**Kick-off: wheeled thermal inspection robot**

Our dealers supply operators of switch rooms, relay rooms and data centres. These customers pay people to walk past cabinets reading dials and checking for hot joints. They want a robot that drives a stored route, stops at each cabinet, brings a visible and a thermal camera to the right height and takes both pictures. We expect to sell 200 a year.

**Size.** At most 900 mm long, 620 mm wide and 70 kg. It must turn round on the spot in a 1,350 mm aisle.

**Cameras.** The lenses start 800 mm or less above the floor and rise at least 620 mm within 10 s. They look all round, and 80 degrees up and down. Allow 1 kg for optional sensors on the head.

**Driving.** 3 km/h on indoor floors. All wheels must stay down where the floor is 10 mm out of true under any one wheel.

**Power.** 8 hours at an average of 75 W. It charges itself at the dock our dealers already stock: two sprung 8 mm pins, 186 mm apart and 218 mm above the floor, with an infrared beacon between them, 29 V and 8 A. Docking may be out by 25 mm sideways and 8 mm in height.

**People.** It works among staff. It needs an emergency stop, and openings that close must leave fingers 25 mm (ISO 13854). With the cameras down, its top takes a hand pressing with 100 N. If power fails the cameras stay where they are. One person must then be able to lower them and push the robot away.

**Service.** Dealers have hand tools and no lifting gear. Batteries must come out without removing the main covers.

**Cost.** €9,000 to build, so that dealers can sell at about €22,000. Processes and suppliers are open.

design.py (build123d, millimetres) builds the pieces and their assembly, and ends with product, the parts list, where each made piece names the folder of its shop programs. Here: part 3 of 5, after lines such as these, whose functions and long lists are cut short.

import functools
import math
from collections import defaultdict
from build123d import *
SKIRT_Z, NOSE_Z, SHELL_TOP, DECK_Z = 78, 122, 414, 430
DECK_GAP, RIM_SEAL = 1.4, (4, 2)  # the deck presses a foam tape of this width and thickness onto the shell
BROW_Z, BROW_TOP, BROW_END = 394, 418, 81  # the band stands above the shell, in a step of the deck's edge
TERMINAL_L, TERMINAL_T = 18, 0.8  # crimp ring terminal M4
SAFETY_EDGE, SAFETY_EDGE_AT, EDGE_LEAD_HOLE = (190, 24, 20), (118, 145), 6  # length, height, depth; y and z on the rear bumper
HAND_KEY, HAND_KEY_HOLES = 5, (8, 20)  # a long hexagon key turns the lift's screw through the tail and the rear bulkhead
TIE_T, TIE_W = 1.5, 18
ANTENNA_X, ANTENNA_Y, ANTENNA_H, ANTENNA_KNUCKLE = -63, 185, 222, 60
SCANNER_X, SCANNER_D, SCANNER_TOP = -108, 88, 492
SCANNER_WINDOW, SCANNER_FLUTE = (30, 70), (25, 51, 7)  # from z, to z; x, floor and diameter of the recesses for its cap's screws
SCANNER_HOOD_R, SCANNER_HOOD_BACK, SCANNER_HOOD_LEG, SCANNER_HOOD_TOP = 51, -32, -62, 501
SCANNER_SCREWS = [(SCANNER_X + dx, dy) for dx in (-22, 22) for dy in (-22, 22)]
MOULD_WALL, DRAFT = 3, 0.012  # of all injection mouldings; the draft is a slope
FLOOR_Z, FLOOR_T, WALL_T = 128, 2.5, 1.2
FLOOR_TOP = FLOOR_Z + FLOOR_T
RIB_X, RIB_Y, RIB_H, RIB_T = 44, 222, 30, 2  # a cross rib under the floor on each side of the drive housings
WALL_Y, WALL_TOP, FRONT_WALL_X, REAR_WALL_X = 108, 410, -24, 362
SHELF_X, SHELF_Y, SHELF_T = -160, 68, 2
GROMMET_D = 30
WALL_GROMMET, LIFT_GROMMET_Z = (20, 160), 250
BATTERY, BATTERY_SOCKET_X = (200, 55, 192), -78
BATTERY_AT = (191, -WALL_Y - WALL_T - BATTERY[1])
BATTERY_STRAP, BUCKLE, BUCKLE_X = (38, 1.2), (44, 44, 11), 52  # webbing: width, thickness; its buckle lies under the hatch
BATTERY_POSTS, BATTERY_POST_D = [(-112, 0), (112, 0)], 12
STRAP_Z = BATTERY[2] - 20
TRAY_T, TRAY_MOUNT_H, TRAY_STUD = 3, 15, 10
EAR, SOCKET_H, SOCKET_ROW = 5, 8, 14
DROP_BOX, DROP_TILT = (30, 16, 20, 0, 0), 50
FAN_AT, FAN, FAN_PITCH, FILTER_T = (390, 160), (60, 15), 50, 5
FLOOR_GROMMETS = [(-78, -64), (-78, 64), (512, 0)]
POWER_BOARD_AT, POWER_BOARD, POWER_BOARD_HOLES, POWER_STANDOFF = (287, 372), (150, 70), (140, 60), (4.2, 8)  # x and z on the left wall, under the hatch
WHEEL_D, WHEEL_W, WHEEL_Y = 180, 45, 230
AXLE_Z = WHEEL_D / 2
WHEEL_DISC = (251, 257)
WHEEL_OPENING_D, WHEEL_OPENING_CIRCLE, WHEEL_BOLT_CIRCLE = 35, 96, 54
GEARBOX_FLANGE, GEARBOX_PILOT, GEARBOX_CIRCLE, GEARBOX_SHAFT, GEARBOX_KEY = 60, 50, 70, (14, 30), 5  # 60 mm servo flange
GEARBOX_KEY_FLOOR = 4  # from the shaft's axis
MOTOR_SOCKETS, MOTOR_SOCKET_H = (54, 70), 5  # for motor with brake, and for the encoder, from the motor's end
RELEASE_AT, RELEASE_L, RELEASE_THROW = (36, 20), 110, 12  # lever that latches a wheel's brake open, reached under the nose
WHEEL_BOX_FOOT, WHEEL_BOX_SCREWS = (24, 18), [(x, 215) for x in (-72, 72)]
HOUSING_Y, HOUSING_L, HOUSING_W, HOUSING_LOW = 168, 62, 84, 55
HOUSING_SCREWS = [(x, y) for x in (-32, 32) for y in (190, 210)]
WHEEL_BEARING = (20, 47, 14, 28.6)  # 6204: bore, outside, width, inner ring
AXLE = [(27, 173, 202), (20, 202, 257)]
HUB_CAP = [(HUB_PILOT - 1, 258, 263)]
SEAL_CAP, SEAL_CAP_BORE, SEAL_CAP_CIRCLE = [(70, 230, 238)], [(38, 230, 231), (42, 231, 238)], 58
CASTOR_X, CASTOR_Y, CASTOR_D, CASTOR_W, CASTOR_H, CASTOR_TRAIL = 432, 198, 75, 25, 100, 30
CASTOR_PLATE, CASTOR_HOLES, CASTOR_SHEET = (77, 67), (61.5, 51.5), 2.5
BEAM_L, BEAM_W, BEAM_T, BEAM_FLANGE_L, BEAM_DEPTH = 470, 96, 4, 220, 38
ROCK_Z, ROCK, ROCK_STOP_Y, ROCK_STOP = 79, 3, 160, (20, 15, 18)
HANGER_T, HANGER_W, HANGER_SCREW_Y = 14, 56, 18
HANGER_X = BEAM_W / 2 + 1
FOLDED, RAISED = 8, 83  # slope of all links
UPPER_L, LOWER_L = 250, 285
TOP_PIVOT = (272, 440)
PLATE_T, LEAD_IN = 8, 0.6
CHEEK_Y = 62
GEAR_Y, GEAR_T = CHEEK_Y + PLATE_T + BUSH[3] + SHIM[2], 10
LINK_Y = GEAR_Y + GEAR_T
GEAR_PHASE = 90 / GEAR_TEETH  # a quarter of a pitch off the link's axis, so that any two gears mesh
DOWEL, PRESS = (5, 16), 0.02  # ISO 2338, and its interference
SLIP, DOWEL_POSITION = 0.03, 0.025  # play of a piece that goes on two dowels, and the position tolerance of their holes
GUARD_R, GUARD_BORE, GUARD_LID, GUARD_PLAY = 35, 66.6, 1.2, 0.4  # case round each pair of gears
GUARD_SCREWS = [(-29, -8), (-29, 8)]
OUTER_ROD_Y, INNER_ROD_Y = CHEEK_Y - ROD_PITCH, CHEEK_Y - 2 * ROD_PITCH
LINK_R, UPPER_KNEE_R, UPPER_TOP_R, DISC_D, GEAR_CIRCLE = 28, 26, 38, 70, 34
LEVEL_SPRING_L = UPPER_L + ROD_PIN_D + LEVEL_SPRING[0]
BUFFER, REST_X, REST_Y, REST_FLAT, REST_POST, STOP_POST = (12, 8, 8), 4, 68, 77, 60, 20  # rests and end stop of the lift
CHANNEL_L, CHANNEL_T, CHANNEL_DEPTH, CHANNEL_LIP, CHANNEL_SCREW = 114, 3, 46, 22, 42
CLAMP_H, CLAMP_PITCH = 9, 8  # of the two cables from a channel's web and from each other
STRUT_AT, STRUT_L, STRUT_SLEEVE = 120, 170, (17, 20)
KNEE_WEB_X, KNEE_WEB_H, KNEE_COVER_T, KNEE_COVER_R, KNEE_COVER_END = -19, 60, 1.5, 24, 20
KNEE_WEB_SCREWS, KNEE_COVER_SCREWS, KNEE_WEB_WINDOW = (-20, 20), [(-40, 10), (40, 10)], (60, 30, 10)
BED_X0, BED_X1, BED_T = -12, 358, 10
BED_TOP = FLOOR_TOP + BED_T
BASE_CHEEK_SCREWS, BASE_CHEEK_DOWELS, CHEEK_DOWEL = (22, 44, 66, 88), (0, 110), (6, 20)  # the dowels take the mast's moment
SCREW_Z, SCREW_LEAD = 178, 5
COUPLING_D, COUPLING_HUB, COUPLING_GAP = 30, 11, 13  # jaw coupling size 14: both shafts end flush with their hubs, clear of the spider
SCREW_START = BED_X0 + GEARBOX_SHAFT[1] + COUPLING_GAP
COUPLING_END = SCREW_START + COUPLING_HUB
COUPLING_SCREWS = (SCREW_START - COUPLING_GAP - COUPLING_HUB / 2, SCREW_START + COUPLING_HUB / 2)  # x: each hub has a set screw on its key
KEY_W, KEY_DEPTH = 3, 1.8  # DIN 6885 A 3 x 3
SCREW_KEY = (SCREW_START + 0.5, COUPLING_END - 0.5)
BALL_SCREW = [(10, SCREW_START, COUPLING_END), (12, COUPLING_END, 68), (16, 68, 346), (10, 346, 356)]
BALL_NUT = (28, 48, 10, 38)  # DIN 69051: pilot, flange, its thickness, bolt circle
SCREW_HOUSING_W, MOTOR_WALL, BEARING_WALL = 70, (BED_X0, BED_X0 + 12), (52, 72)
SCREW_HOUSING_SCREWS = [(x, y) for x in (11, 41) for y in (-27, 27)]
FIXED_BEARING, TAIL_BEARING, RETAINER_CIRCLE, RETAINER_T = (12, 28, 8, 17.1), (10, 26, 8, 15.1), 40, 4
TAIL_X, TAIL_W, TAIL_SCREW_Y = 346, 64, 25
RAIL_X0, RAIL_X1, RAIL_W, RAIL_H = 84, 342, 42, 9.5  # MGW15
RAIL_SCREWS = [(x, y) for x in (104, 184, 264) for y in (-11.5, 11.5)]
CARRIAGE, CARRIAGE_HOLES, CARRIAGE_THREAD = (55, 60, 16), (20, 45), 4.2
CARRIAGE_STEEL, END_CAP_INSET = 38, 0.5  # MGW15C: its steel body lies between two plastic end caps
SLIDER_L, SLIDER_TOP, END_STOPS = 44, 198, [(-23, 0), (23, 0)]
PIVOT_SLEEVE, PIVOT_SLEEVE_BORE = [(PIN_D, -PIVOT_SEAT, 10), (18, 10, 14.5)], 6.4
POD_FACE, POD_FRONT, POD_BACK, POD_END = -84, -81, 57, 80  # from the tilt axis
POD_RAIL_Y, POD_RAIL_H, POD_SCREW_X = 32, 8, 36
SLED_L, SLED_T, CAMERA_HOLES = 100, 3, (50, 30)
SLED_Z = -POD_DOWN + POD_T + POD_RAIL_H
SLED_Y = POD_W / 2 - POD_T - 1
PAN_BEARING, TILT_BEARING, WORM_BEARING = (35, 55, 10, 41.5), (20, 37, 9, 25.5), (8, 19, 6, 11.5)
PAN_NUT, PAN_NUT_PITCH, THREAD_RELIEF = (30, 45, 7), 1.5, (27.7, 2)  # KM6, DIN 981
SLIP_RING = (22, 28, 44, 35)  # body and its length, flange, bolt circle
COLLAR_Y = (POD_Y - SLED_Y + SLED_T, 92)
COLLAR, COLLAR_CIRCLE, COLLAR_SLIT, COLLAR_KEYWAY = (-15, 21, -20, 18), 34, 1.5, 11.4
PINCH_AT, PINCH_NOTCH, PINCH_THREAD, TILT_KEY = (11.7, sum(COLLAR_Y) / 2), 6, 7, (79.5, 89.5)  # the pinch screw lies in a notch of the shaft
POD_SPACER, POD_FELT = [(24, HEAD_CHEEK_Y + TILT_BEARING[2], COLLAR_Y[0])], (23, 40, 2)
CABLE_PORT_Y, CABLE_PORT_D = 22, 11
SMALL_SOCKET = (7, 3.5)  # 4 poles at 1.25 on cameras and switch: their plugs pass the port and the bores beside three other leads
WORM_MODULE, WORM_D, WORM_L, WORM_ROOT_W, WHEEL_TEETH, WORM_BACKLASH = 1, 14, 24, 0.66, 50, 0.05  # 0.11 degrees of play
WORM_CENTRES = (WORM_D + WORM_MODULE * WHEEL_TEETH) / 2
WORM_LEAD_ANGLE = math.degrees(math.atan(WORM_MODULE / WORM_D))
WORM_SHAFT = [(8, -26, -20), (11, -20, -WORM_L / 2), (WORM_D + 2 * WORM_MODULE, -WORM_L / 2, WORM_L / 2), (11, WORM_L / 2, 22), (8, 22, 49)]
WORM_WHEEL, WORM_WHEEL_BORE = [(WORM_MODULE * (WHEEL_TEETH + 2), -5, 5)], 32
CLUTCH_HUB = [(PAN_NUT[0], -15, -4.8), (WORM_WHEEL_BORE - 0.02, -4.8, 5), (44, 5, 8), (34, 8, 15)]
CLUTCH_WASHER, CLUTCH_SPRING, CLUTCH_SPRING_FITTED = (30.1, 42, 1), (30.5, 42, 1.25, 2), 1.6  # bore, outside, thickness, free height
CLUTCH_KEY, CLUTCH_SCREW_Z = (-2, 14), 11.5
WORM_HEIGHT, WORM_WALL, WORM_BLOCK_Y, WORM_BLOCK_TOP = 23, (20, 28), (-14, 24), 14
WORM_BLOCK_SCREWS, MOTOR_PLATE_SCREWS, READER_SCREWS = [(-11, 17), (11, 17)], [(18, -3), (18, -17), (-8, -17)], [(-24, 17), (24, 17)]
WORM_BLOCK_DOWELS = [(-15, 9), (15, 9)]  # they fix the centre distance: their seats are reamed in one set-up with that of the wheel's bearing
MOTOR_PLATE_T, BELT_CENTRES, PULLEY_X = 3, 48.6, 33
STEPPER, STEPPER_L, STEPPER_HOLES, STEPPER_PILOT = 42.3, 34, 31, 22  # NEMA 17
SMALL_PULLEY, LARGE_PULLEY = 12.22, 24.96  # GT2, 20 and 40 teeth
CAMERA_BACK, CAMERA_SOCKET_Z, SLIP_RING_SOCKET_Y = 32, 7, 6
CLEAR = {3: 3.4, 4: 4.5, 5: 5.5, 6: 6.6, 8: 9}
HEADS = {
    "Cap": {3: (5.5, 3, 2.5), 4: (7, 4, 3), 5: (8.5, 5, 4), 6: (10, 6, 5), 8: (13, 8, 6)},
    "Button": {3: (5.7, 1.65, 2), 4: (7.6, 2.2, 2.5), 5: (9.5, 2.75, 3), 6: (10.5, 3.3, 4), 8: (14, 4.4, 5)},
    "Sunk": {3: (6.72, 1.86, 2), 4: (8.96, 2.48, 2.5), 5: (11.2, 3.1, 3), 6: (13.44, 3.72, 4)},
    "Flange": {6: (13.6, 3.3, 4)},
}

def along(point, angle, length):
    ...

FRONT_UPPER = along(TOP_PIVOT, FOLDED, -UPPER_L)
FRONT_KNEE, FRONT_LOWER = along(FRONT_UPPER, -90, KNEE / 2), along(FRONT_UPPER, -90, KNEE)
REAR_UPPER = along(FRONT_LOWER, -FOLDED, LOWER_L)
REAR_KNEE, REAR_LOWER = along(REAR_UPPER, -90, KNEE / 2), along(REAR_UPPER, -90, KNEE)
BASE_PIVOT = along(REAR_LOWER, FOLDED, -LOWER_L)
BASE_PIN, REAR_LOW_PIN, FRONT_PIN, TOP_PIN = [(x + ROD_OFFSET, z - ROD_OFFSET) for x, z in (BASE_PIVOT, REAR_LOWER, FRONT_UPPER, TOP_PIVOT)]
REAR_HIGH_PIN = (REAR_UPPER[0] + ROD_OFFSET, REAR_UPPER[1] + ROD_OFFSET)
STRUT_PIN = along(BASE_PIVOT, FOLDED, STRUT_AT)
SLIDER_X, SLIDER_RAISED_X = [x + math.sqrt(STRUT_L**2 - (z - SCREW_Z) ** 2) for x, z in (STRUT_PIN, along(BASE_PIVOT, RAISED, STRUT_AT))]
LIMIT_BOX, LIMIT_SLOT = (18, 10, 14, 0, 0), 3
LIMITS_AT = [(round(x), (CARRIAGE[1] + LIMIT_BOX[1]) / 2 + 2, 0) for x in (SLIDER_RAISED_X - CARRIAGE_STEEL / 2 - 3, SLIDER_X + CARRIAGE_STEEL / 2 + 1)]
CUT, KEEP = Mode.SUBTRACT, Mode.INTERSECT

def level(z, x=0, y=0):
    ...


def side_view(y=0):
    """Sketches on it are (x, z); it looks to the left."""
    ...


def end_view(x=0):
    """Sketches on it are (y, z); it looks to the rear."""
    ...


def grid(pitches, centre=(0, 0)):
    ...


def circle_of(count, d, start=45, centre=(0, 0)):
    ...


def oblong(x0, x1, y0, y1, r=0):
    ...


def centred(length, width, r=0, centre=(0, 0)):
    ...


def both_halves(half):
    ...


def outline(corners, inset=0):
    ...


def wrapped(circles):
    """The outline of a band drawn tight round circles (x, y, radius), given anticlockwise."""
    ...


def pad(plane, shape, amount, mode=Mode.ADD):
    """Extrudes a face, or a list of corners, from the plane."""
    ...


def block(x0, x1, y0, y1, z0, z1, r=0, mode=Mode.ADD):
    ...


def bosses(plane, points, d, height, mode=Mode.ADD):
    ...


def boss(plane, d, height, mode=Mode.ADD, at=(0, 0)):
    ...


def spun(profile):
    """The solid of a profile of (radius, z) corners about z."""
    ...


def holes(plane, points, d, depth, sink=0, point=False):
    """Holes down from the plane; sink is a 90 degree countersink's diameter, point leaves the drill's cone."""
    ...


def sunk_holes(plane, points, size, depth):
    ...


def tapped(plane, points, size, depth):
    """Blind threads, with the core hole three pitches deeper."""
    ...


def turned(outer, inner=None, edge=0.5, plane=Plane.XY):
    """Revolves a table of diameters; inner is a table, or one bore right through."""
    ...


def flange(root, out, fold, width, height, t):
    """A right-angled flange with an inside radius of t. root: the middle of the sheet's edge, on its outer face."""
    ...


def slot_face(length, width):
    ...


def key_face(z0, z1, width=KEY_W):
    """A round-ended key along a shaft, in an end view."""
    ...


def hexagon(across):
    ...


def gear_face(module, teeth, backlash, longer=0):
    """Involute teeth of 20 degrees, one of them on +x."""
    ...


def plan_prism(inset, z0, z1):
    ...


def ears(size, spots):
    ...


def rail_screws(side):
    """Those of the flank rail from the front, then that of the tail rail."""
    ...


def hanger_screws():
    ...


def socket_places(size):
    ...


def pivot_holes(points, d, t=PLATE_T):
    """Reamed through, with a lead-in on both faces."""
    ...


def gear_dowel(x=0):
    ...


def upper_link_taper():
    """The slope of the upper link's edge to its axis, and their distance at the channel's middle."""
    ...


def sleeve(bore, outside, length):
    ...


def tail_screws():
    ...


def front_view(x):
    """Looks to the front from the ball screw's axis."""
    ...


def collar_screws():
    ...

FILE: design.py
def make_tilt_collar():
    """A keyed clamp hub. The sled is screwed to one jaw, and the pinch screw draws the other shut."""
    t, (back, front, _, top) = COLLAR_Y[1] - COLLAR_Y[0], COLLAR
    pinch = Plane((back, PINCH_AT[0], t / 2), (0, 0, 1), (-1, 0, 0))
    with BuildPart() as collar:
        block(*COLLAR, 0, t, 2)
        pivot_holes([(0, 0)], TILT_BEARING[0], t)
        block(0, COLLAR_KEYWAY, -KEY_W / 2, KEY_W / 2, 0, t, mode=CUT)
        block(-COLLAR_SLIT / 2, COLLAR_SLIT / 2, 0, top, 0, t, mode=CUT)
        holes(pinch, [(0, 0)], CLEAR[5], PINCH_THREAD - back)
        holes(pinch, [(0, 0)], 5, front - back)
        holes(level(t), collar_screws(), 3, t)
    return collar.part


def make_pod_spacer():
    with BuildPart() as spacer:
        turned(POD_SPACER, TILT_BEARING[0] + 0.1, 0.3)
    return spacer.part

def make_camera_sled():
    t = SLED_T
    with BuildPart() as sled:
        block(-SLED_L / 2, SLED_L / 2, 2 * t - SLED_Y, POD_RAIL_Y + 9, SLED_Z, SLED_Z + t)
        flange((0, 2 * t - SLED_Y, SLED_Z), (0, -1, 0), (0, 0, 1), SLED_L, 23 - SLED_Z, t)
        sunk_holes(side_view(-SLED_Y), circle_of(6, COLLAR_CIRCLE, 0), 3, t)  # three for the left pod, three for the right
        holes(side_view(-SLED_Y), [(0, 0)], POD_SPACER[0][0] + 0.2, t)
        holes(level(SLED_Z + t), grid(CAMERA_HOLES), CLEAR[3], t)
        holes(level(SLED_Z + t), grid((2 * POD_SCREW_X, 2 * POD_RAIL_Y)), 3, t)
    return sled.part


def make_worm_block():
    inner, outer = WORM_WALL
    with BuildPart() as body:
        block(-outer, outer, *WORM_BLOCK_Y, -WORM_HEIGHT, WORM_BLOCK_TOP)
        block(-inner, inner, *WORM_BLOCK_Y, PLATE_T - WORM_HEIGHT, WORM_BLOCK_TOP, mode=CUT)
        holes(end_view(outer), [(0, 0)], WORM_BEARING[1], outer - WORM_SHAFT[0][1], sink=WORM_BEARING[1] + LEAD_IN)
        holes(end_view(outer), [(0, 0)], 15, 2 * outer)
        tapped(end_view(outer), MOTOR_PLATE_SCREWS[1:], 3, 8)
        holes(end_view(outer), MOTOR_PLATE_SCREWS[:1], 3, outer - inner)
        tapped(level(WORM_BLOCK_TOP), READER_SCREWS, 3, 7)
        holes(level(PLATE_T - WORM_HEIGHT), WORM_BLOCK_SCREWS, CLEAR[4], PLATE_T)
        holes(level(PLATE_T - WORM_HEIGHT), WORM_BLOCK_DOWELS, DOWEL[0] + SLIP, PLATE_T)
        boss(level(-WORM_HEIGHT), PAN_NUT[1] + 3, PLATE_T, CUT, (0, -WORM_CENTRES))
    return body.part


def make_motor_plate():
    with BuildPart() as plate:
        pad(Plane.XY, oblong(WORM_BLOCK_Y[0], BELT_CENTRES + 23, -22, 22, 3), MOTOR_PLATE_T)
        holes(level(MOTOR_PLATE_T), [(0, 0)], 15, MOTOR_PLATE_T)
        holes(level(MOTOR_PLATE_T), MOTOR_PLATE_SCREWS, CLEAR[3], MOTOR_PLATE_T)
        pad(level(0, BELT_CENTRES), slot_face(2, STEPPER_PILOT + 0.5), MOTOR_PLATE_T, CUT)  # slots to tension the belt
        for x, y in grid((STEPPER_HOLES, STEPPER_HOLES), (BELT_CENTRES, 0)):
            pad(level(0, x, y), slot_face(2, CLEAR[3]), MOTOR_PLATE_T, CUT)
    return plate.part


def make_worm():
    lead, root, top = math.pi * WORM_MODULE, WORM_D / 2 - 1.25 * WORM_MODULE, WORM_D / 2 + 1.2 * WORM_MODULE
    mouth = WORM_ROOT_W / 2 + (top - root) * math.tan(math.radians(20))
    section = Plane.XZ * outline([(root, -WORM_ROOT_W / 2), (top, -mouth), (top, mouth), (root, WORM_ROOT_W / 2)])
    groove = Solid.sweep(section, Wire([Edge.make_helix(lead, lead, WORM_D / 2)]), is_frenet=True)
    with BuildPart() as worm:
        turned(WORM_SHAFT, edge=0.3)
        for k in range(-5, 5):
            add(Pos(0, 0, k * lead) * Rot(0, 0, 90) * groove, mode=CUT)
    return worm.part


def make_worm_wheel():  # hobbed straight across, then run in against a hardened worm until its flanks are hollow over 3 mm
    [(_, z0, z1)] = WORM_WHEEL
    twist = math.degrees(math.tan(math.radians(WORM_LEAD_ANGLE)) * 2 / (WORM_MODULE * WHEEL_TEETH))
    teeth = gear_face(WORM_MODULE, WHEEL_TEETH, WORM_BACKLASH)
    with BuildPart() as wheel:
        loft([Pos(0, 0, z) * Rot(0, 0, twist * z) * teeth for z in (z0, z1)], ruled=True)
        holes(level(z1), [(0, 0)], WORM_WHEEL_BORE, z1 - z0, sink=WORM_WHEEL_BORE + LEAD_IN)
    return wheel.part


def make_clutch_hub():
    with BuildPart() as hub:
        turned(CLUTCH_HUB, TILT_BEARING[0], 0.3)
        block(0, COLLAR_KEYWAY, -KEY_W / 2, KEY_W / 2, CLUTCH_HUB[0][1], CLUTCH_HUB[-1][2], mode=CUT)
        holes(end_view(CLUTCH_HUB[-1][0] / 2), [(0, CLUTCH_SCREW_Z)], 4, CLUTCH_HUB[-1][0] / 2)
    return hub.part


# ---- Standard parts
def screw(kind, d, length):
    head, height, key = HEADS[kind][d]
    tip = [(0, -length), (0.38 * d, -length), (d / 2, 0.12 * d - length)]
    shapes = {
        "Cap": [(d / 2, 0), (head / 2, 0), (head / 2, 0.9 * height), (0.45 * head, height), (0, height)],
        "Button": [(d / 2, 0), (head / 2, 0), (head / 2, 0.15 * height), (0.45 * head, 0.4 * height), (0.21 * head + 0.3, height), (0, height)],
        "Flange": [(d / 2, 0), (head / 2, 0), (head / 2, 1.2), (0.37 * head, 1.2), (0.22 * head, height), (0, height)],
        "Sunk": [(d / 2, -height), (head / 2, 0), (0, 0)],
    }
    with BuildPart() as part:
        add(spun(tip + shapes[kind]))
        pad(level(shapes[kind][-1][1]), hexagon(key), -0.55 * height, CUT)
    return part.part


def set_screw(d, length):
    with BuildPart() as part:
        add(spun([(0, -length), (0.38 * d, -length), (d / 2, 0.12 * d - length), (d / 2, 0), (0, 0)]))
        pad(Plane.XY, hexagon(d / 2), -d / 2, CUT)
    return part.part


def hexagon_nut(d, across, height):
    with BuildPart() as nut:
        pad(Plane.XY, hexagon(across), height)
        holes(level(height), [(0, 0)], d, height)
    return nut.part


def lock_nut(d, across, metal, height):
    with BuildPart() as nut:
        add(hexagon_nut(d, across, metal))
        turned([(0.85 * across, metal, height)], d, 0)
    return nut.part


def flanged_bush(bush):
    return round_part([(bush[1], -PLATE_T, 0), (bush[2], 0, bush[3] - 0.1)], bush[0] + 0.02)


def slotted_nut(d, outside, height):
    with BuildPart() as nut:
        add(sleeve(d, outside, height))
        bosses(Plane.XY, circle_of(4, outside), 3.5, height, CUT)
    return nut.part


def round_part(table, bore=None, edge=0):
    with BuildPart() as part:
        turned(table, bore, edge)
    return part.part


def inner_ring(bearing):
    return sleeve(bearing[0], bearing[3], bearing[2])


def outer_ring(bearing):
    return sleeve(bearing[3] + 0.1, bearing[1], bearing[2])


def standoff(length, d=3, across=5.5):
    with BuildPart() as part:
        pad(Plane.XY, hexagon(across), length)
        boss(Plane.XY, d, -2 * d)
        holes(level(length), [(0, 0)], d, 2 * d + 2)
    return part.part


def parallel_key(floor, width, z0, z1):
    with BuildPart() as key:
        pad(end_view(floor), key_face(z0, z1, width), width)
    return key.part


def make_clutch_spring():
    bore, outside, t, height = CLUTCH_SPRING
    with BuildPart() as spring:
        add(spun([(bore / 2, 0), (bore / 2 + 1, 0), (outside / 2, height - t), (outside / 2, height), (outside / 2 - 1, height), (bore / 2, t)]))
    return spring.part


def make_circlip():
    with BuildPart() as clip:
        add(sleeve(11.5, 17, 1))
        block(0, 10, -1, 1, 0, 1, mode=CUT)
    return clip.part


# ---- Bought units
def gearmotor(length):
    corners = circle_of(4, GEARBOX_CIRCLE)
    with BuildPart() as case:
        pad(level(-length), centred(GEARBOX_FLANGE, GEARBOX_FLANGE, 5), 108)  # encoder, brake and motor
        bosses(level(-length), corners, 14, 108, CUT)
        boss(Plane.XY, 56, 100 - length)
        pad(Plane.XY, centred(GEARBOX_FLANGE, GEARBOX_FLANGE, 4), -8)
        boss(Plane.XY, GEARBOX_PILOT - 0.02, 3)
        holes(Plane.XY, corners, CLEAR[5], 8)
        holes(level(3), [(0, 0)], GEARBOX_SHAFT[0] + 0.1, 24)
        holes(level(-11.9), [(0, 0)], 36.2, 12.2)
        for z, size in zip(MOTOR_SOCKETS, (16, 10)):
            keyed_socket(Plane((GEARBOX_FLANGE / 2, 0, z - length), (0, 1, 0), (1, 0, 0)), size + 2, size, MOTOR_SOCKET_H)
    return case.part


def release_pivot(motor_length):
    return RELEASE_AT[0], RELEASE_AT[1] - motor_length


def braked_gearmotor(length, turn=0):
    """The fork of its hand release is turned so far from its sockets."""
    (x, z), fork = release_pivot(length), Plane.XY.rotated((0, 0, turn))
    with BuildPart() as case:
        add(gearmotor(length))
        for y in (-7, 2.05):
            pad(fork.offset(z - 6), oblong(GEARBOX_FLANGE / 2, x + 5, y, y + 4.95), 12)
        boss(Plane(fork.from_local_coords((x, -7, z)), z_dir=fork.y_dir), 4.1, 14, CUT)
    return case.part


def brake_lever(motor_length, length):
    x, z = release_pivot(motor_length)
    with BuildPart() as lever:
        pad(side_view(2), wrapped([(x, z, 5), (x + length, z, 4)]), 4)
        boss(side_view(7), 4, 14, at=(x, z))
        boss(side_view(6), 14, 12, at=(x + length, z))
    return lever.part


def make_gearmotor_shaft():
    d, length = GEARBOX_SHAFT
    with BuildPart() as shaft:
        turned([(36, -24, -12), (d, -12, length)])  # with its planet carrier
        pad(end_view(GEARBOX_KEY_FLOOR), Pos(0, 18) * Rot(0, 0, 90) * slot_face(15, GEARBOX_KEY), GEARBOX_KEY)
    return shaft.part


def make_coupling():
    shaft_end = SCREW_START - COUPLING_GAP
    start = shaft_end - COUPLING_HUB
    with BuildPart() as coupling:
        turned([(COUPLING_D, start, COUPLING_END)], [(GEARBOX_SHAFT[0], start, shaft_end + 1.5), (8, shaft_end + 1.5, SCREW_START - 1.5), (BALL_SCREW[0][0], SCREW_START - 1.5, COUPLING_END)])
        block(-GEARBOX_KEY / 2, GEARBOX_KEY / 2, 0, 9.3, start, shaft_end, mode=CUT)
        block(-KEY_W / 2, KEY_W / 2, 0, 6.4, SCREW_START, COUPLING_END, mode=CUT)
        holes(side_view(), [(0, x) for x in COUPLING_SCREWS], 4, COUPLING_D / 2)
    return coupling.part


def make_ball_nut():
    pilot, flange_d, t, circle = BALL_NUT
    with BuildPart() as nut:
        turned([(pilot - 0.02, -40, 0), (flange_d, 0, t)], BALL_SCREW[2][0] + 0.1)
        block(-30, 30, -20, 20, -40, t, mode=KEEP)
        holes(level(t), circle_of(4, circle), CLEAR[5], t)
    return nut.part


def make_guide_rail():
    with BuildPart() as rail:
        block(RAIL_X0, RAIL_X1, -RAIL_W / 2, RAIL_W / 2, 0, RAIL_H)
        for s in (-1, 1):
            pad(end_view(RAIL_X0), centred(3, 2.6, 0, (s * RAIL_W / 2, 6)), RAIL_X1 - RAIL_X0, CUT)
        holes(level(RAIL_H), RAIL_SCREWS, CLEAR[4], RAIL_H)
        holes(level(RAIL_H), RAIL_SCREWS, 8, 4.5)
    return rail.part


def make_guide_carriage():
    length, width, height = CARRIAGE
    with BuildPart() as carriage:
        pad(level(3.4), centred(CARRIAGE_STEEL, width), height - 3.4)
        pad(level(3.4), centred(length, width - 2 * END_CAP_INSET), height - 3.4 - END_CAP_INSET)
        pad(Plane.XY, centred(length, RAIL_W + 0.1), RAIL_H + 0.05, CUT)
        for s in (-1, 1):
            pad(end_view(-length / 2), centred(2.9, 2.5, 0, (s * RAIL_W / 2, 6)), length)
        holes(level(height), grid(CARRIAGE_HOLES), 4, CARRIAGE_THREAD)
    return carriage.part


def make_castor_plate():
    with BuildPart() as plate:
        pad(Plane.XY, centred(*CASTOR_PLATE, 6), -CASTOR_SHEET)
        holes(Plane.XY, grid(CASTOR_HOLES), 8.5, CASTOR_SHEET)
        turned([(15, -16.5, -14.1), (10, -14.1, -7), (44, -7, -CASTOR_SHEET)], edge=0)
    return plate.part


def make_castor_fork():
    axle = (CASTOR_TRAIL, CASTOR_D / 2 - CASTOR_H)
    with BuildPart() as fork:
        pad(side_view(18.5), wrapped([(-20, -16.5, 5), (*axle, 10), (20, -16.5, 5)]), 37)
        block(-40, 60, -16, 16, -CASTOR_H, -14, mode=CUT)
        boss(level(-11.5), 50, 4.45)
        holes(Plane.XY, [(0, 0)], 10.1, 15)
        boss(side_view(20), 8, 40, at=axle)
    return fork.part


def make_castor_wheel():
    r, w = CASTOR_D / 2, CASTOR_W / 2
    half = [(4.05, -15.8), (9, -15.8), (9, -5), (25, -5), (25, 1 - w), (28, 1 - w), (28, -w), (r, -w, 4)]
    with BuildPart() as wheel:
        add(spun(both_halves(half)))
    return wheel.part


def keyed_socket(plane, length, width, height=SOCKET_H):
    x, y = length / 2, width / 2
    pad(plane, [(-x, -y), (x, -y), (x, y / 2), (x - y / 2, y), (-x, y)], height)


def boxed_unit(size, fins=0, socket=(16, 11)):
    """A closed unit with two screw ears and a keyed socket for each lead."""
    length, width, height, columns, _ = size
    with BuildPart() as unit:
        pad(Plane.XY, centred(length, width, 2), height)
        pad(Plane.XY, centred(length + 4 * EAR, min(width, 24) - 1, 2), 2)
        holes(level(2), ears(size, [(0, 0, 0)]), CLEAR[3], 2)
        for k in range(fins):
            for s in (-1, 1):
                pad(level(height), centred(length, 4, 0, (0, s * (width / 2 - 6 - 8 * k))), -10, CUT)
        for place in socket_places(size):
            keyed_socket(level(height, *place), min(length / columns - 4, socket[0]), socket[1])
    return unit.part


def make_limit_switch():
    with BuildPart() as sensor:
        add(boxed_unit(LIMIT_BOX))
        for place in ears(LIMIT_BOX, [(0, 0, 0)]):
            pad(level(0, *place), slot_face(LIMIT_SLOT, CLEAR[3]), 2, CUT)
    return sensor.part


def drop_sensor(tilt):
    """Its window is the slanted face on +y; its lead leaves the back."""
    length, width, height = DROP_BOX[:3]
    edge = (-2, height)
    with BuildPart() as sensor:
        add(boxed_unit(DROP_BOX))
        pad(end_view(-length / 2), [edge, along(edge, -tilt, width + 2), (width, height)], length, CUT)
    return sensor.part


def make_battery():
    length, width, height = BATTERY
    with BuildPart() as battery:
        pad(Plane.XY, centred(length, width, 3), height)
        pad(side_view(5), oblong(-50, 20, height - 5, height + 14, 4), 10)  # handle
        pad(side_view(5), oblong(-46, 16, height, height + 11), 10, CUT)
        keyed_socket(level(height, BATTERY_SOCKET_X), 20, 13)
    return battery.part


def make_battery_strap():
    (width, t), x, top, end = BATTERY_STRAP, BATTERY[0] / 2, BATTERY[2], BATTERY_POSTS[1][0] + 9
    right = [(x, top), (x, STRAP_Z, 3), (end, STRAP_Z), (end, STRAP_Z + t), (x + t, STRAP_Z + t, 3 - t), (x + t, top + t, t)]
    with BuildPart() as strap:
        pad(side_view(width / 2), right + [(-c[0], *c[1:]) for c in reversed(right)], width)
        pad(level(top), centred(*BUCKLE[:2], 4, (BUCKLE_X, 0)), BUCKLE[2])
        holes(level(STRAP_Z + t), BATTERY_POSTS, CLEAR[4], t)
    return strap.part


def make_rim_seal():
    """It lies on the shell's rim, and steps up onto the brow band."""
    width, t = RIM_SEAL
    run = [(-300, BROW_TOP), (BROW_END - 0.7, BROW_TOP), (BROW_END - 0.7, SHELL_TOP), (600, SHELL_TOP)]
    with BuildPart() as tape:
        add(plan_prism(1, SHELL_TOP, BROW_TOP + t))
        add(plan_prism(1 + width, SHELL_TOP, BROW_TOP + t), mode=CUT)
        pad(side_view(300), run + [(x + t / 2, z + t) for x, z in reversed(run)], 600, KEEP)
    return tape.part


def make_safety_edge():
    length, height, depth = SAFETY_EDGE
    section = [(-height / 2, 0), (height / 2, 0), (height / 2, depth, 10), (-height / 2, depth, 10)]
    with BuildPart() as edge:
        pad(end_view(-length / 2), section, length)
        pad(end_view(-length / 2), outline(section, 2.5), length, CUT)
    return edge.part


def make_ring_terminal():
    with BuildPart() as terminal:
        pad(Plane.XY, wrapped([(0, 0, 4), (9, 0, 2)]), TERMINAL_T)
        boss(end_view(8), 5.5, TERMINAL_L - 8, at=(0, 2.8))
        holes(level(TERMINAL_T), [(0, 0)], 4.3, TERMINAL_T)
    return terminal.part


def make_tray_mount():
    with BuildPart() as mount:
        turned([(4, -TRAY_STUD, 0), (15, 0, TRAY_MOUNT_H)], edge=0)
        holes(level(TRAY_MOUNT_H), [(0, 0)], 4, 6)
    return mount.part


def make_fan():
    size, height = FAN
    with BuildPart() as fan:
        pad(Plane.XY, centred(size, size, 4), height)
        holes(level(height), [(0, 0)], size - 3, height)
        boss(level(2), 26, height - 2)
        for turn in (0, 60, 120):
            pad(level(4), Rot(0, 0, turn) * outline(centred(size - 2, 2)), height - 4)
        holes(level(height), grid((FAN_PITCH, FAN_PITCH)), CLEAR[4], height)
    return fan.part


def make_fan_filter():
    with BuildPart() as guard:
        pad(Plane.XY, centred(FAN[0], FAN[0], 4), FILTER_T)
        for k in range(-4, 5):
            pad(Plane.XY, centred(3, 38, 0, (4.5 * k, 0)), FILTER_T, CUT)
        holes(level(FILTER_T), grid((FAN_PITCH, FAN_PITCH)), CLEAR[4], FILTER_T)
    return guard.part


def make_scanner():
    r, top, back = SCANNER_D / 2, SCANNER_TOP - WALL_TOP, SCANNER_HOOD_LEG - SCANNER_X + 4
    (sill, cap), (flute_x, flute_z, flute_d) = SCANNER_WINDOW, SCANNER_FLUTE
    flutes = [(flute_x, s * (r - 2)) for s in (-1, 1)]
    with BuildPart() as scanner:
        add(spun([(0, -8), (8, -8), (8, 0), (r + 1, 0), (r + 1, sill, 0.5), (r - 1, sill), (r - 1, cap), (r, cap), (r, top, 3), (0, top)]))
        block(10, back, -r, r, 0, top - 2, 3)
        for s in (-1, 1):
            block(0, back, s * r - 1, s * r + 1, cap - 1.5, cap, mode=CUT)
        bosses(level(flute_z), flutes, flute_d, cap - flute_z, CUT)
        bosses(level(flute_z), flutes, flute_d / 2, 2)
        bosses(level(0, -SCANNER_X), SCANNER_SCREWS, 4, 8, CUT)
    return scanner.part


def make_antenna():
    k = ANTENNA_KNUCKLE
    with BuildPart() as antenna:
        add(spun([(0, -12), (3, -12), (3, 0), (6, 0), (6, 14), (8, 14), (8, k - 6, 1), (5, k - 6), (5, k + 6), (8.5, k + 6, 1), (6.5, ANTENNA_H, 4), (0, ANTENNA_H)]))
        boss(side_view(7.5), 11, 15, at=(0, k))
    return antenna.part


def panel_device(top):
    """A 22 mm panel device with its contact block; top is its profile above the panel."""
    with BuildPart() as device:
        add(spun([(0, -14), (11, -14), (11, 0), *top]))
        pad(level(-14), centred(15, 15), -28)
    return device.part


def make_stop_button():
    return panel_device([(14.75, 0), (14.75, 11, 1), (9.1, 11), (9.1, -2), (0, -2)])


def make_stop_head():
    with BuildPart() as head:
        add(spun([(0, 3), (9, 3), (9, 18), (20, 18, 1.5), (20, 42, 6), (0, 42)]))
    return head.part


def make_stepper():
    with BuildPart() as motor:
        pad(Plane.XY, centred(STEPPER, STEPPER), -STEPPER_L)
        chamfer(motor.edges().filter_by(Axis.Z), 4.5)
        boss(Plane.XY, STEPPER_PILOT, 2)
        holes(level(2), [(0, 0)], 5.1, 14)
        holes(Plane.XY, grid((STEPPER_HOLES, STEPPER_HOLES)), 3, 4.5)
        block(STEPPER / 2, STEPPER / 2 + 4, -8, 8, -STEPPER_L, 9 - STEPPER_L)  # keyed socket
    return motor.part


def make_stepper_shaft():
    with BuildPart() as shaft:
        turned([(5, -11, 24)], edge=0.3)
        block(-3, 3, 2, 3, 5, 24, mode=CUT)
    return shaft.part


def pulley(d, bore):
    with BuildPart() as wheel:
        turned([(bore + 10, 0, 7), (d + 3, 7, 8), (d, 8, 15), (d + 3, 15, 16)], bore, 0)
        holes(side_view(), [(0, 3.5)], 3, 10)
    return wheel.part


def make_timing_belt():
    with BuildPart() as belt:
        for back, mode in ((0.65, Mode.ADD), (0, CUT)):
            pad(Plane.XY, wrapped([(0, 0, LARGE_PULLEY / 2 + back), (BELT_CENTRES, 0, SMALL_PULLEY / 2 + back)]), 6, mode)
    return belt.part


def make_encoder_reader():
    with BuildPart() as reader:
        pad(Plane.XY, oblong(-WORM_WALL[1], WORM_WALL[1], -12, 22, 2), 2)
        block(-10, 10, -13, 4, 0, 8)
        holes(level(2), READER_SCREWS, CLEAR[3], 2)
    return reader.part


def camera(front, width, top, lens_d):
    with BuildPart() as module:
        pad(end_view(front), oblong(-width / 2, width / 2, SLED_Z + SLED_T, top, 3), CAMERA_BACK - front)
        boss(end_view(POD_FRONT + 6), lens_d, front - POD_FRONT - 6)
        bosses(level(SLED_Z + SLED_T), grid(CAMERA_HOLES), 3, 6, CUT)
        for s in (-1, 1):
            keyed_socket(Plane((CAMERA_BACK, 0, s * CAMERA_SOCKET_Z), (0, 1, 0), (1, 0, 0)), *SMALL_SOCKET)
    return module.part


def make_slip_ring():
    d, length, flange_d, circle = SLIP_RING
    with BuildPart() as ring:
        turned([(flange_d, -2.5, 0), (d, 0, length - 2), (8, length - 2, length + 2)], edge=0)
        holes(Plane.XY, circle_of(3, circle, 0), CLEAR[3], 2.5)
        for s in (-1, 1):
            keyed_socket(level(-2.5, 0, s * SLIP_RING_SOCKET_Y), 10, 8, -SOCKET_H)
    return ring.part


def make_ball_screw():
    with BuildPart() as spindle:
        turned(BALL_SCREW, edge=0.3)
        pad(end_view(BALL_SCREW[0][0] / 2 - KEY_DEPTH), key_face(*SCREW_KEY), KEY_W, CUT)
        pad(level(BALL_SCREW[-1][2]), hexagon(HAND_KEY), -7, CUT)
    return spindle.part


def make_cable_clamp():
    with BuildPart() as clamp:
        pad(Plane.XY, centred(25, 25, 2), 1.5)
        pad(end_view(-5), oblong(-9, 9, 0.5, CLAMP_H + 4.5, 3), 10)
        holes(end_view(5), [(s * CLAMP_PITCH / 2, CLAMP_H) for s in (-1, 1)], 5.2, 10)
        for s in (-1, 1):  # the cables snap in from above
            pad(level(CLAMP_H), centred(10, 4, 0, (0, s * CLAMP_PITCH / 2)), 5, CUT)
    return clamp.part


def make_port_bush():
    """Slit, so that it goes round the leads once they are in."""
    with BuildPart() as bush:
        turned([(CABLE_PORT_D, -6, 0), (CABLE_PORT_D + 3, 0, 1.5)], 9.4, 0)
        block(0, CABLE_PORT_D, -1.5, 1.5, -6, 1.5, mode=CUT)
    return bush.part


def grommet(sheet):
    return round_part([(GROMMET_D + 3, -2, 0), (GROMMET_D, 0, sheet), (GROMMET_D + 3, sheet, sheet + 2)], GROMMET_D - 5)


# ---- Assembly. put() gives a copy its place and its body; the functions below return the steps that fit them.
places, bodies, joins = defaultdict(list), defaultdict(list), []
UP, DOWN, FRONT, REAR, LEFT, RIGHT = (0, 0, 1), (0, 0, -1), (-1, 0, 0), (1, 0, 0), (0, -1, 0), (0, 1, 0)
ROD_BODIES = [[f"{side} {stage} rod" for side in ("left", "right")] for stage in ("lower", "middle", "upper")]
STRUT_BODIES = ["left strut", "right strut"]
LINKS = {  # size, pivots and slope
    "lower link": ("Lower", BASE_PIVOT, REAR_LOWER, FOLDED),
    "middle link": ("Lower", REAR_UPPER, FRONT_LOWER, 180 - FOLDED),
    "upper link": ("Upper", FRONT_UPPER, TOP_PIVOT, FOLDED),
}


def put(piece, body, at=Plane.XY, **joined):
    places[piece].append(at.location)
    copy = f"{piece}-{len(places[piece])}"
    bodies[body].append(copy)
    for how, others in joined.items():
        joins.extend([copy, other, how] for other in ([others] if isinstance(others, str) else others))
    return copy


def step(copies, way=None, travel=60):
    entry = {"put": [copies] if isinstance(copies, str) else list(copies)}
    return entry if way is None else {**entry, "from": [round(v, 5) for v in way], "travel": travel}


def group(name, steps, way, travel):
    return [{"group": name, "steps": steps}, step("@" + name, way, travel)]


def on(plane, x=0, y=0, z=0, turn=0, flip=False):
    """A plane within another: shifted, turned about its normal, or turned over."""
    across = plane.x_dir * math.cos(math.radians(turn)) + plane.y_dir * math.sin(math.radians(turn))
    return Plane(plane.from_local_coords((x, y, z)), across, plane.z_dir * (-1 if flip else 1))


def outward(side, y, at=(0, 0), slope=0):
    """On the left (-1) or right (1), y from the middle, looking outward, its x at the slope."""
    return on(side_view(side * y), *at, turn=slope, flip=side > 0)


def screws(kind, d, length, body, plane, points=((0, 0),), flip=False):
    copies = [put(f"{kind} screw M{d}x{length}", body, on(plane, *p, flip=flip)) for p in points]
    return step(copies, plane.z_dir * (-1 if flip else 1), length + 2)


def nuts(d, body, plane, points, flip=False):
    return step([put(f"Lock nut M{d}", body, on(plane, *p, turn=30, flip=flip)) for p in points], plane.z_dir * (-1 if flip else 1), 3 * d)


def set_screw_at(name, length, body, axis, way, radius):
    """Its tip bears on a shaft of that radius round the axis plane's origin."""
    return step(put(name, body, Plane(axis.origin + way * (radius + length), axis.z_dir, way)), way, 15)


def bearing(name, inner_body, outer_body, plane, way, travel=40, bonded=((), ())):
    """bonded names the shaft and the seat on which retaining compound holds its rings."""
    return step([put(name + " inner", inner_body, plane, glue=bonded[0]), put(name + " outer", outer_body, plane, glue=bonded[1])], way, travel)


def unit(name, size, spots, z, flip=False, body="frame"):
    seats = [on(level(z), x, y, turn=turn, flip=flip) for x, y, turn in spots]
    return [step([put(name, body, seat) for seat in seats], seats[0].z_dir, 120), screws("Cap", 3, 6, body, level(z - 2 if flip else z + 2), ears(size, spots), flip)]


def tie_steps(piece, at, points, welded_to):
    tie = put(piece, "frame", at, weld=welded_to)
    return group(tie + " unit", [step(tie), step([put("Clinch nut", "frame", on(level(WALL_TOP), *p, flip=True), press=tie) for p in points], DOWN, 10)], UP, 40)


def frame_steps():
    floor = put("Floor", "frame")  # stitch welded by MIG
    front = put("Front bulkhead", "frame", weld=floor)
    walls = [put("Well wall", "frame", side_view(y), weld=[floor, front]) for y in (-WALL_Y, WALL_Y + WALL_T)]
    rear = put("Rear bulkhead", "frame", end_view(REAR_WALL_X), weld=[floor, *walls])
    studs = [put("Clinch standoff", "frame", on(side_view(-WALL_Y), *p), press=walls[0]) for p in grid(POWER_BOARD_HOLES, POWER_BOARD_AT)]
    return [
        step(floor), step([put("Floor rib", "frame", on(end_view(x), 0, FLOOR_Z), weld=floor) for x in (-RIB_X - RIB_T, RIB_X)], DOWN),
        step(front, UP), *group("left wall", [step(walls[0]), step(studs, RIGHT, 12)], UP, 300), step(walls[1], UP, 300), step(rear, UP, 300),
        *tie_steps("Rear tie", level(WALL_TOP), rail_screws(-1)[1:] + rail_screws(1)[1:], [rear, *walls]),
        *tie_steps("Front tie", on(level(WALL_TOP + TIE_T), flip=True), rail_screws(-1)[:1], walls[0]), *tie_steps("Front tie", level(WALL_TOP), rail_screws(1)[:1], walls[1]),
        step(put("Battery cradle", "frame", level(FLOOR_TOP, *BATTERY_AT), weld=[floor, walls[0]]), UP),
        step([put("Floor grommet", "frame", level(FLOOR_Z, *p), snap=floor) for p in FLOOR_GROMMETS], UP, 20),
        *[step(put("Wall grommet", "frame", outward(s, WALL_Y, WALL_GROMMET), snap=wall), (0, s, 0), 20) for s, wall in zip((-1, 1), walls)],
        step(put("Bulkhead grommet", "frame", on(end_view(FRONT_WALL_X - SHELF_T), 0, LIFT_GROMMET_Z), snap=front), FRONT, 20),
    ]


def wheel_drive_steps(side, body):
    axis, out, inward = Plane((0, 0, AXLE_Z), (-side, 0, 0), (0, side, 0)), (0, side, 0), (0, -side, 0)
    housing, axle, cap = put("Drive housing", "frame", axis), put("Wheel axle", body, axis), put("Seal cap", "frame", axis)
    rim, motor = put("Rim", body, axis), on(axis, z=HOUSING_Y, turn=90 - 90 * side)
    module = [
        step(housing),
        *[bearing("Wheel bearing", body, "frame", on(axis, z=AXLE[1][1] + k * WHEEL_BEARING[2]), out) for k in (0, 1)],
        step(axle, inward, 100), step(put("Axle key", body, axis), axis.x_dir),
        step(cap, out), screws("Sunk", 4, 16, "frame", on(axis, z=SEAL_CAP[0][2]), circle_of(4, SEAL_CAP_CIRCLE)),
        step(put("Lip seal", "frame", on(axis, z=SEAL_CAP_BORE[1][1]), press=cap), out),
        step(put("Wheel hub", body, axis), out),
        step(put("Hub cap", body, axis), out), screws("Sunk", 6, 16, body, on(axis, z=HUB_CAP[0][2])),
        step([put("Wheel gearmotor", "frame", motor), put("Brake lever", body + " release", motor), put("Wheel gearmotor shaft", body, on(axis, z=HOUSING_Y))], inward),
        screws("Cap", 5, 16, "frame", on(axis, z=HOUSING_Y - 8), circle_of(4, GEARBOX_CIRCLE), flip=True),
    ]
    return [
        *group(body + " drive", module, DOWN, 80), screws("Cap", 8, 16, "frame", level(FLOOR_TOP), [(x, side * y) for x, y in HOUSING_SCREWS]),
        step(put("Wheel box", "frame", axis), out, 80),
        screws("Button", 4, 8, "frame", level(FLOOR_Z - MOULD_WALL + 0.08), [(x, side * y) for x, y in WHEEL_BOX_SCREWS], flip=True),
        *group(body + " with tyre", [step(rim), step(put("Tyre", body, on(axis, z=WHEEL_Y), glue=rim), out)], out, 60),
        screws("Button", 6, 14, body, on(axis, z=WHEEL_DISC[1]), circle_of(6, WHEEL_BOLT_CIRCLE, 0)),
    ]


def fan_steps():
    seat, corners = level(FLOOR_TOP, *FAN_AT), grid((FAN_PITCH, FAN_PITCH))
    guard = on(seat, z=-FLOOR_T - FILTER_T)
    return [
        step(put("Fan", "frame", seat), UP), step(put("Fan filter", "frame", guard), DOWN),
        screws("Cap", 4, 30, "frame", guard, corners, flip=True), nuts(4, "frame", on(seat, z=FAN[1]), corners),
    ]

def castor_steps():
    pivot = on(end_view(CASTOR_X), 0, ROCK_Z)
    steps = [step(put("Castor beam", "beam", level(0, CASTOR_X)))]
    for s, name in ((-1, "left"), (1, "right")):
        seat = level(CASTOR_H, CASTOR_X, s * CASTOR_Y)
        wheel = on(side_view(s * CASTOR_Y), CASTOR_X + CASTOR_TRAIL, CASTOR_D / 2)
        steps.append(step([put("Castor plate", "beam", seat), put("Castor fork", name + " fork", seat), put("Castor wheel", name + " castor", wheel)], DOWN))
        steps.append(screws("Button", 8, 16, "beam", on(seat, z=BEAM_T), grid(CASTOR_HOLES)))  # the low heads stay clear of the fan's filter when a rubber stop gives
        for end in (-1, 1):
            pair = nuts(8, "beam", on(seat, z=-CASTOR_SHEET), [p for p in grid(CASTOR_HOLES) if p[0] * end > 0], flip=True)
            steps.append({"put": pair["put"], "path": [[0, 0, -12], [60 * end, 0, 0]]})
    pin = put("Beam pin", "beam", pivot)
    steps.append(step(pin, REAR, 140))
    for s in (-1, 1):
        face = Plane((CASTOR_X + s * HANGER_X, 0, 0), (0, s, 0), (s, 0, 0))
        hanger = put("Beam hanger", "frame", face)
        steps += group(f"hanger {s}", [step(hanger), step(put("Bush", "frame", on(face, 0, ROCK_Z, flip=True), press=hanger), (-s, 0, 0), 12)], (s, 0, 0), 30)
        steps.append(step(put("Circlip", "beam", on(face, 0, ROCK_Z, HANGER_T + 0.15), snap=pin), (s, 0, 0), 10))
    buffers = [(CASTOR_X, s * ROCK_STOP_Y) for s in (-1, 1)]
    return [
        step([put("Rock stop", "frame", on(level(FLOOR_Z), *p, flip=True)) for p in buffers], DOWN, 20), nuts(6, "frame", level(FLOOR_TOP), buffers),
        *group("castor beam", steps, DOWN, 80), screws("Cap", 6, 16, "frame", level(FLOOR_TOP), hanger_screws()),
    ]


def screw_drive_steps():
    axis = Plane((0, 0, SCREW_Z), (0, 1, 0), REAR)
    bed, spindle = put("Lift bed", "frame"), put("Ball screw", "lift screw", on(axis, turn=90))
    nut_seat = on(axis, z=SLIDER_X + SLIDER_L / 2)
    tail = put("Tail block", "frame", front_view(TAIL_X))
    screw_unit = [
        step([spindle, put("Ball nut", "slider", nut_seat)]),
        step(put("Slider", "slider", level(0, SLIDER_X)), FRONT, 320), screws("Cap", 5, 20, "slider", on(nut_seat, z=BALL_NUT[2]), circle_of(4, BALL_NUT[3])),
        step(put("Screw housing", "frame"), FRONT),
        *[bearing("Screw bearing", "lift screw", "frame", on(axis, z=BEARING_WALL[0] + k * FIXED_BEARING[2]), FRONT, 90) for k in (1, 0)],
        step(put("Screw lock nut", "lift screw", on(axis, z=BEARING_WALL[0] - 8)), FRONT, 70),
        {"put": [put("Bearing retainer", "frame", front_view(BEARING_WALL[0]))], "path": [[-34, 0, 0], [0, 0, 70]]},
        screws("Cap", 4, 25, "frame", on(axis, z=BEARING_WALL[1]), circle_of(4, RETAINER_CIRCLE)),
        step([put("Standoff M4x20", "frame", on(axis, *p, BEARING_WALL[1])) for p in END_STOPS], REAR, 20),
        step([put("Lift buffer", "frame", on(axis, *p, BEARING_WALL[1] + STOP_POST)) for p in END_STOPS], REAR, 20),
        step(put("Screw key", "lift screw", on(axis, turn=90)), UP), step(put("Coupling", "lift screw", axis), FRONT),
        set_screw_at("Set screw M4x8", 8, "lift screw", on(axis, z=COUPLING_SCREWS[1]), Vector(UP), BALL_SCREW[0][0] / 2 - KEY_DEPTH + KEY_W),
        bearing("Tail bearing", "lift screw", "frame", on(axis, z=TAIL_X), REAR, bonded=(spindle, ())), step(tail, REAR),
    ]
    return [
        step(bed),
        *[step([put("Dowel 6x20", "frame", outward(s, CHEEK_Y + PLATE_T - CHEEK_DOWEL[1], (x, BED_TOP - BED_T / 2)), press=bed) for x in BASE_CHEEK_DOWELS], (0, s, 0), 20) for s in (-1, 1)],
        step([put("Guide rail", "frame", level(BED_TOP)), put("Guide carriage", "slider", level(BED_TOP, SLIDER_X))], UP),
        screws("Cap", 4, 12, "frame", level(BED_TOP + RAIL_H - 4.5), RAIL_SCREWS),
        *unit("Limit switch", LIMIT_BOX, LIMITS_AT, BED_TOP),
        *group("screw unit", screw_unit, UP, 60),
        screws("Cap", 5, 14, "frame", level(BED_TOP + 6), SCREW_HOUSING_SCREWS), screws("Cap", 5, 20, "frame", level(BED_TOP + 12), tail_screws()),
        screws("Cap", 4, 45, "slider", level(SLIDER_TOP, SLIDER_X), grid(CARRIAGE_HOLES)),
    ]


def bushed(piece, body, side, y, pivots, at=None, inward=False):
    """A plate whose inner face is y from the middle, and the steps that press a bush into each pivot."""
    plate = put(piece, body, at or side_view(side * (y + PLATE_T / 2) + PLATE_T / 2))
    seats = [on(outward(side, y, p), flip=True) if inward else outward(side, y + PLATE_T, p) for p in pivots]
    kinds = ("Strut bush" if piece == "Strut" else "Bush", "Bush")
    return plate, [step(plate), step([put(kind, body, seat, press=plate) for kind, seat in zip(kinds, seats)], seats[0].z_dir, 12)]


def from_side(side, plate_and_steps):
    plate, steps = plate_and_steps
    return group(plate + " unit", steps, (0, side, 0), 70)


def rod(piece, body, side, y, start, end, inward=False, way=1):
    slope = math.degrees(math.atan2(end[1] - start[1], end[0] - start[0]))
    return from_side(way, bushed(piece, body, side, y, [start, end], outward(side, y, start, slope), inward))


def rod_spacer(body, side, y, at):
    return step(put("Rod spacer", body, outward(side, y, at)), RIGHT)


def rod_pin(body, at):
    return [step(put("Rod pin", body, outward(1, 0, at)), RIGHT), pin_screws(body, -1, [at])]


def pin_screws(body, side, pins, y=CHEEK_Y):
    return screws("Flange", 6, 10, body, side_view(side * (y + PLATE_T)), pins, flip=side > 0)


def pivot_steps(body, seat):
    return [step(put("Pivot sleeve", body, seat), seat.z_dir, 20), screws("Cap", 6, 30, body, on(seat, z=PIVOT_SLEEVE[-1][2]))]


def strut_steps(side):
    eye = (SLIDER_X, SCREW_Z)
    return [*rod("Strut", STRUT_BODIES[side > 0], side, CARRIAGE[1] / 2 + 1, STRUT_PIN, eye, True, side), *pivot_steps("slider", outward(side, CARRIAGE[1] / 2, eye))]


def base_cheek(side):
    cheek, steps = bushed("Right base cheek" if side > 0 else "Base cheek", "frame", side, CHEEK_Y, [BASE_PIVOT])
    steps += rod("Lower rod", ROD_BODIES[0][side > 0], side, OUTER_ROD_Y, BASE_PIN, REAR_LOW_PIN, way=-side)
    steps += [*pivot_steps("frame", on(outward(side, CHEEK_Y, BASE_PIN), flip=True)), nuts(6, "frame", outward(side, CHEEK_Y + PLATE_T, BASE_PIN), [(0, 0)])]
    return [*from_side(side, (cheek, steps)), screws("Cap", 5, 20, "frame", side_view(side * (CHEEK_Y + PLATE_T)), [(x, BED_TOP - BED_T / 2) for x in BASE_CHEEK_SCREWS], flip=side > 0)]


def hub_steps(side, piece, body, pivot):
    """A link's axle, shim and gear or disc at one pivot. A gear brings the dowel that times it."""
    out, seat = (0, side, 0), outward(side, GEAR_Y, pivot, LINKS[body][3])
    steps = [step(put("Link axle", body, outward(1, 0, pivot)), RIGHT)] if side < 0 else []
    steps.append(step(put("Shim", body, on(seat, flip=True)), out))
    if piece == "Pivot disc":
        return [*steps, step(put(piece, body, seat), out)]
    gear = put(piece, body, on(seat, turn=GEAR_PHASE))
    dowel = put("Dowel 5x16", body, on(seat, *gear_dowel(), GEAR_T + PLATE_T - DOWEL[1]), press=gear)
    return steps + from_side(side, (gear, [step(gear), step(dowel, out, 20)]))


def gear_case_steps(side, body, centre, turn, *hubs):
    seat = outward(side, CHEEK_Y + PLATE_T, centre, turn)
    return [
        *[entry for link, pivot in hubs for entry in hub_steps(side, "Knee gear", link, pivot)],
        step(put("Knee guard", body, seat), seat.z_dir), screws("Cap", 3, 16, body, outward(side, LINK_Y - GUARD_PLAY, centre, turn), GUARD_SCREWS),
    ]


def clinched(piece, body, at, y, points):
    sheet = put(piece, body, at)
    return [step(sheet), *[step([put("Clinch nut", body, on(outward(s, y, p), flip=True), press=sheet) for p in points], (0, -s, 0), 10) for s in (-1, 1)]]


def channel_steps(body, middle, fixings):
    size, _, _, slope = LINKS[body]
    taper, top = upper_link_taper() if size == "Upper" else (0, LINK_R)
    lie = outward(-1, 0, middle, slope + taper)
    steps = clinched(size + " channel", body, Plane(lie.origin, lie.x_dir, lie.y_dir), LINK_Y - CHANNEL_T, fixings)
    web = Plane(lie.from_local_coords((0, top - CHANNEL_T)), lie.x_dir, -lie.y_dir)
    steps.append(step(put("Cable clamp", body, web, glue=steps[0]["put"]), web.z_dir))
    return group(body + " channel", steps, lie.y_dir if body == "lower link" else RIGHT, 200)


def link_steps(side, body):
    """A side plate goes on the spigots of its axles and the dowels of its gears. The left one takes the channel."""
    size, start, end, slope = LINKS[body]
    middle = along(start, slope, STRUT_AT)
    fixings = [along(middle, slope, s * CHANNEL_SCREW) for s in (-1, 1)]
    return [
        step(put("Right upper link plate" if size == "Upper" and side > 0 else size + " link plate", body, outward(side, LINK_Y, start, slope)), (0, side, 0)),
        *[screws("Sunk", 5, 16, body, outward(side, LINK_Y + PLATE_T, p, slope), circle_of(4, GEAR_CIRCLE, 0)) for p in (start, end)],
        *(channel_steps(body, middle, fixings) if side < 0 else []),
        screws("Sunk", 5, 14, body, side_view(side * (LINK_Y + PLATE_T)), fixings, flip=side > 0),
    ]


def lower_stage(side):
    return [
        *hub_steps(side, "Pivot disc", "lower link", BASE_PIVOT),
        *gear_case_steps(side, "rear knee", REAR_KNEE, 180, ("lower link", REAR_LOWER), ("middle link", REAR_UPPER)),
        *link_steps(side, "lower link"), pin_screws("lower link", side, [STRUT_PIN], LINK_Y),
    ]


def middle_stage(side):
    return [
        screws("Sunk", 4, 16, "front knee", outward(side, CHEEK_Y + PLATE_T, FRONT_KNEE), [(KNEE_WEB_X, z) for z in KNEE_WEB_SCREWS]),
        *gear_case_steps(side, "front knee", FRONT_KNEE, 0, ("middle link", FRONT_LOWER), ("upper link", FRONT_UPPER)),
        *link_steps(side, "middle link"),
    ]


def upper_stage(side):
    return hub_steps(side, "Pivot disc", "upper link", TOP_PIVOT) + link_steps(side, "upper link")


def linkage_steps():
    """The left side is closed stage by stage, so that only one stage is ever loose. The right side then goes on its pins, layer by layer."""
    def rear_cheek(s):
        cheek, steps = bushed("Rear knee cheek", "rear knee", s, CHEEK_Y, [REAR_LOWER, REAR_UPPER], outward(s, CHEEK_Y, REAR_KNEE))
        buffer = put("Lift buffer", "rear knee", level(REAR_KNEE[1] + REST_FLAT, REAR_KNEE[0] + REST_X, s * (CHEEK_Y + PLATE_T / 2)))
        return from_side(s, (cheek, [*steps, step(buffer, UP, 20)]))

    def front_cheek(s):
        return from_side(s, bushed("Front knee cheek", "front knee", s, CHEEK_Y, [FRONT_LOWER, FRONT_UPPER], outward(s, CHEEK_Y, FRONT_KNEE)))

    def top_cheek(s):
        return from_side(s, bushed("Top cheek", "pedestal", s, CHEEK_Y, [TOP_PIVOT]))

    def middle_rod(s):
        return rod("Lower rod", ROD_BODIES[1][s > 0], s, INNER_ROD_Y, REAR_HIGH_PIN, FRONT_PIN)

    def upper_rod(s):
        return rod("Upper rod", ROD_BODIES[2][s > 0], s, OUTER_ROD_Y, FRONT_PIN, TOP_PIN, way=s)

    web = Plane((FRONT_KNEE[0] + KNEE_WEB_X, 0, FRONT_KNEE[1]), LEFT, FRONT)
    hook = outward(-1, 0, FRONT_PIN, FOLDED)
    return [
        *strut_steps(-1), step(put("Strut pin", "lower link", outward(1, 0, STRUT_PIN)), RIGHT), *strut_steps(1),
        *[step(put("Strut sleeve", "lower link", on(outward(s, LINK_Y, STRUT_PIN), flip=True)), (0, s, 0)) for s in (-1, 1)],
        *base_cheek(-1), *rear_cheek(-1), rod_spacer("rear knee", -1, INNER_ROD_Y, REAR_LOW_PIN), *rod_pin("rear knee", REAR_LOW_PIN), *lower_stage(-1),
        rod_spacer("rear knee", -1, OUTER_ROD_Y, REAR_HIGH_PIN), *middle_rod(-1), *rod_pin("rear knee", REAR_HIGH_PIN),
        *upper_rod(-1), *front_cheek(-1), *rod_pin("front knee", FRONT_PIN), step(put("Knee web", "front knee", web), RIGHT), *middle_stage(-1),
        *top_cheek(-1), rod_spacer("pedestal", -1, INNER_ROD_Y, TOP_PIN), *rod_pin("pedestal", TOP_PIN), *upper_stage(-1),
        step(put("Levelling spring", ROD_BODIES[2][0], Plane(hook.from_local_coords(((UPPER_L - LEVEL_SPRING_L) / 2, 0)), hook.y_dir, hook.x_dir)), RIGHT, 120),
        rod_spacer("rear knee", 1, INNER_ROD_Y, REAR_LOW_PIN), *base_cheek(1), *middle_rod(1), rod_spacer("rear knee", 1, OUTER_ROD_Y, REAR_HIGH_PIN),
        rod_spacer("pedestal", 1, INNER_ROD_Y, TOP_PIN), *upper_rod(1),
        *rear_cheek(1), pin_screws("rear knee", 1, [REAR_LOW_PIN, REAR_HIGH_PIN]), *lower_stage(1),
        *front_cheek(1), pin_screws("front knee", 1, [FRONT_PIN]), *middle_stage(1),
        *top_cheek(1), pin_screws("pedestal", 1, [TOP_PIN]), *upper_stage(1),
        step(put("Knee cover", "front knee", level(FRONT_KNEE[1], FRONT_KNEE[0])), FRONT),
        screws("Button", 4, 8, "front knee", on(web, z=PLATE_T / 2 + KNEE_COVER_T), KNEE_COVER_SCREWS),
    ]
